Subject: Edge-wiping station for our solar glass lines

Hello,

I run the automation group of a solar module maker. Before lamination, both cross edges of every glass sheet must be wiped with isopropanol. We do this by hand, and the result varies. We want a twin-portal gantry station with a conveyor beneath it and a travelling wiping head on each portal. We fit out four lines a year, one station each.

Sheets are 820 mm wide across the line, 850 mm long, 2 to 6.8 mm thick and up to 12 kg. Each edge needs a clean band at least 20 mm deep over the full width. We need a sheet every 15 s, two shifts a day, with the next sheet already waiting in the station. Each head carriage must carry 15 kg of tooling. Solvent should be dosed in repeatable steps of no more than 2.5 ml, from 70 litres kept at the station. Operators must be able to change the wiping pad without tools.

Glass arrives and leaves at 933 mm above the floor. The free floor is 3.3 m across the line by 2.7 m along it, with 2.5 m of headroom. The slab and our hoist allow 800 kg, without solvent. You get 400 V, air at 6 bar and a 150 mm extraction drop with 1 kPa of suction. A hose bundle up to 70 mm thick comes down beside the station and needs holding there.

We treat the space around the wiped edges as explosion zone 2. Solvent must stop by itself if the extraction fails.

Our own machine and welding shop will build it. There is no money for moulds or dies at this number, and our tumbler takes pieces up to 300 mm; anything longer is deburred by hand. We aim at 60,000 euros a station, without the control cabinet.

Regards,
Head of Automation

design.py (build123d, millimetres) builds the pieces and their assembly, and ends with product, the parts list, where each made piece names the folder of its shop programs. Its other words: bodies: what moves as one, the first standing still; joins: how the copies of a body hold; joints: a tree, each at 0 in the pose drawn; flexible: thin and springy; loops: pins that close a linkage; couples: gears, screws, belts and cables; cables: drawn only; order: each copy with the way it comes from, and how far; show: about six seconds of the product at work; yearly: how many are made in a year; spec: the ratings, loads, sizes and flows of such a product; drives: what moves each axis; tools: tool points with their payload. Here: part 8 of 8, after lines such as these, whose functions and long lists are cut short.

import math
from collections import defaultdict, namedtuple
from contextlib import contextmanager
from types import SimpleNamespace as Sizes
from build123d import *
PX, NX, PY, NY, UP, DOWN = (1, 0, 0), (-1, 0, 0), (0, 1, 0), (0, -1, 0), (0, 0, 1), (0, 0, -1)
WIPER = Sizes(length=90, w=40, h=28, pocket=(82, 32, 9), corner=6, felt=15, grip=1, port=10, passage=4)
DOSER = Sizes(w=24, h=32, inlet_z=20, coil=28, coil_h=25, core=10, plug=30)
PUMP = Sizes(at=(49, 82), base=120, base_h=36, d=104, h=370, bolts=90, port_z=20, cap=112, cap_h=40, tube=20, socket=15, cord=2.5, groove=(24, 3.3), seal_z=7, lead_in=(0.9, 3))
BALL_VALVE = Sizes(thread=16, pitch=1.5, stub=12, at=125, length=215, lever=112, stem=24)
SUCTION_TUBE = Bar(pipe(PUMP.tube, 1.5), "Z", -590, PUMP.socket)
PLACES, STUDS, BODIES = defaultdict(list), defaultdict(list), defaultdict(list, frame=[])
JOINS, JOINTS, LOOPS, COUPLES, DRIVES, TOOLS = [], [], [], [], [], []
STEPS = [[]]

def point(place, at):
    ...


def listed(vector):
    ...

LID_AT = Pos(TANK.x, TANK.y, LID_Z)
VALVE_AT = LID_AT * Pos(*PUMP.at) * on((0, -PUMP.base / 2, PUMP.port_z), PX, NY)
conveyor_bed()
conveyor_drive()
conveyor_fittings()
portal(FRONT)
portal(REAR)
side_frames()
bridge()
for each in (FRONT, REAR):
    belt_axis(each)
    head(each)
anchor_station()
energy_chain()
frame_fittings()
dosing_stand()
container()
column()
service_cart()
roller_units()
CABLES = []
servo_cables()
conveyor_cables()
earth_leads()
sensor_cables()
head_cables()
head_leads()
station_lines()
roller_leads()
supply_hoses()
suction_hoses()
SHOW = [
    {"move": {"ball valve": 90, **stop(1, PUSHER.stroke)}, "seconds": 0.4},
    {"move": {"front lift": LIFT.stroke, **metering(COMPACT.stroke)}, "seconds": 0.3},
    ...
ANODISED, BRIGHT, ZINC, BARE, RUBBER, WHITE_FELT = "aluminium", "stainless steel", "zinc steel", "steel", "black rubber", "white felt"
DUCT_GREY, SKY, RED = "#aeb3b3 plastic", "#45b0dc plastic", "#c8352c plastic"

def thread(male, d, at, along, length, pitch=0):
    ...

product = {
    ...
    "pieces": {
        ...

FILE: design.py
        "Ball valve": {"bought": "ball valve DN8 with nipple M16 x 1.5 and hose coupling", "finish": "chrome", "material": "stainless steel 316", "grams": 450, "threads": [thread(True, BALL_VALVE.thread, (0, 0, 0), DOWN, BALL_VALVE.stub, BALL_VALVE.pitch)]},
        "Valve lever": {"bought": "ball valve DN8 with nipple M16 x 1.5 and hose coupling", "finish": RED, "material": "steel", "grams": 60},
        "Level switch": {"bought": "float level sensor 24 V, stem 560, M12", "finish": BRIGHT, "material": "stainless steel 316", "grams": 180, "threads": [thread(True, 12, (0, 0, 0), UP, 20)]},
        "Button screw M4x12": {"bought": "ISO7380 M4x12"},
        "Button screw M5x10": {"bought": "ISO7380 M5x10"},
        "Button screw M5x12": {"bought": "ISO7380 M5x12"},
        "Button screw M5x16": {"bought": "ISO7380 M5x16"},
        "Cap screw M4x16": {"bought": "ISO4762 M4x16"},
        "Cap screw M4x20": {"bought": "ISO4762 M4x20"},
        "Cap screw M4x25": {"bought": "ISO4762 M4x25"},
        "Cap screw M4x35": {"bought": "ISO4762 M4x35"},
        "Cap screw M4x55": {"bought": "ISO4762 M4x55"},
        "Cap screw M5x16": {"bought": "ISO4762 M5x16"},
        "Cap screw M5x20": {"bought": "ISO4762 M5x20"},
        "Cap screw M5x30": {"bought": "ISO4762 M5x30"},
        "Cap screw M5x50": {"bought": "ISO4762 M5x50"},
        "Cap screw M5x110": {"bought": "ISO4762 M5x110"},
        "Cap screw M6x12": {"bought": "ISO4762 M6x12"},
        "Cap screw M6x16": {"bought": "ISO4762 M6x16"},
        "Cap screw M6x20": {"bought": "ISO4762 M6x20"},
        "Cap screw M6x25": {"bought": "ISO4762 M6x25"},
        "Cap screw M6x30": {"bought": "ISO4762 M6x30"},
        "Cap screw M6x40": {"bought": "ISO4762 M6x40"},
        "Cap screw M6x45": {"bought": "ISO4762 M6x45"},
        "Cap screw M6x50": {"bought": "ISO4762 M6x50"},
        "Cap screw M6x60": {"bought": "ISO4762 M6x60"},
        "Cap screw M6x70": {"bought": "ISO4762 M6x70"},
        "Cap screw M6x90": {"bought": "ISO4762 M6x90"},
        "Cap screw M6x110": {"bought": "ISO4762 M6x110"},
        "Cap screw M8x12": {"bought": "ISO4762 M8x12"},
        "Cap screw M8x16": {"bought": "ISO4762 M8x16"},
        "Cap screw M8x20": {"bought": "ISO4762 M8x20"},
        "Cap screw M8x25": {"bought": "ISO4762 M8x25"},
        "Cap screw M8x40": {"bought": "ISO4762 M8x40"},
        "Cap screw M8x60": {"bought": "ISO4762 M8x60"},
        "Cap screw M8x70": {"bought": "ISO4762 M8x70"},
        "Cap screw M8x90": {"bought": "ISO4762 M8x90"},
        "Cap screw M10x30": {"bought": "ISO4762 M10x30"},
        "Cap screw M12x25": {"bought": "ISO4762 M12x25"},
        "Set screw M6x10": {"bought": "ISO4026 M6x10"},
    },
    "bodies": dict(BODIES),
    "joins": JOINS,
    "joints": JOINTS,
    "loops": LOOPS,
    "couples": COUPLES,
    "drives": DRIVES,
    "tools": TOOLS,
    "cables": CABLES,
    "order": STEPS[0],
    "show": SHOW,
    "spec": {
        "grams": 585000,  # an estimate: 380 kg of station, 130 of column, 75 of cart, dosing stand and extraction
        "volts": 400,
        "loads": [{"in": f"{piece}-{k + 1}", "bar": 6} for piece in ("Lift cylinder", "Pusher cylinder", "Scraper cylinder", "Metering cylinder") for k in range(len(PLACES[piece]))],  # the air supply
        "flows": [{"of": "isopropanol", "bar": 2, "in": listed(point(LID_AT, (*PUMP.at, SUCTION_TUBE.start + 5))), "out": listed(point(VALVE_AT, (0, 0, BALL_VALVE.length - 5))), "open": {"ball valve": 90}, "bore": 6},
                  *({"of": "isopropanol", "bar": 2, "in": listed(point(place, (0, 0, WIPER.h + DOSER.inlet_z - 5))), "out": listed(point(place, (0, 0, WIPER.pocket[2] + 2))), "bore": 3} for place in PLACES["Wiper block"])],
    },
}
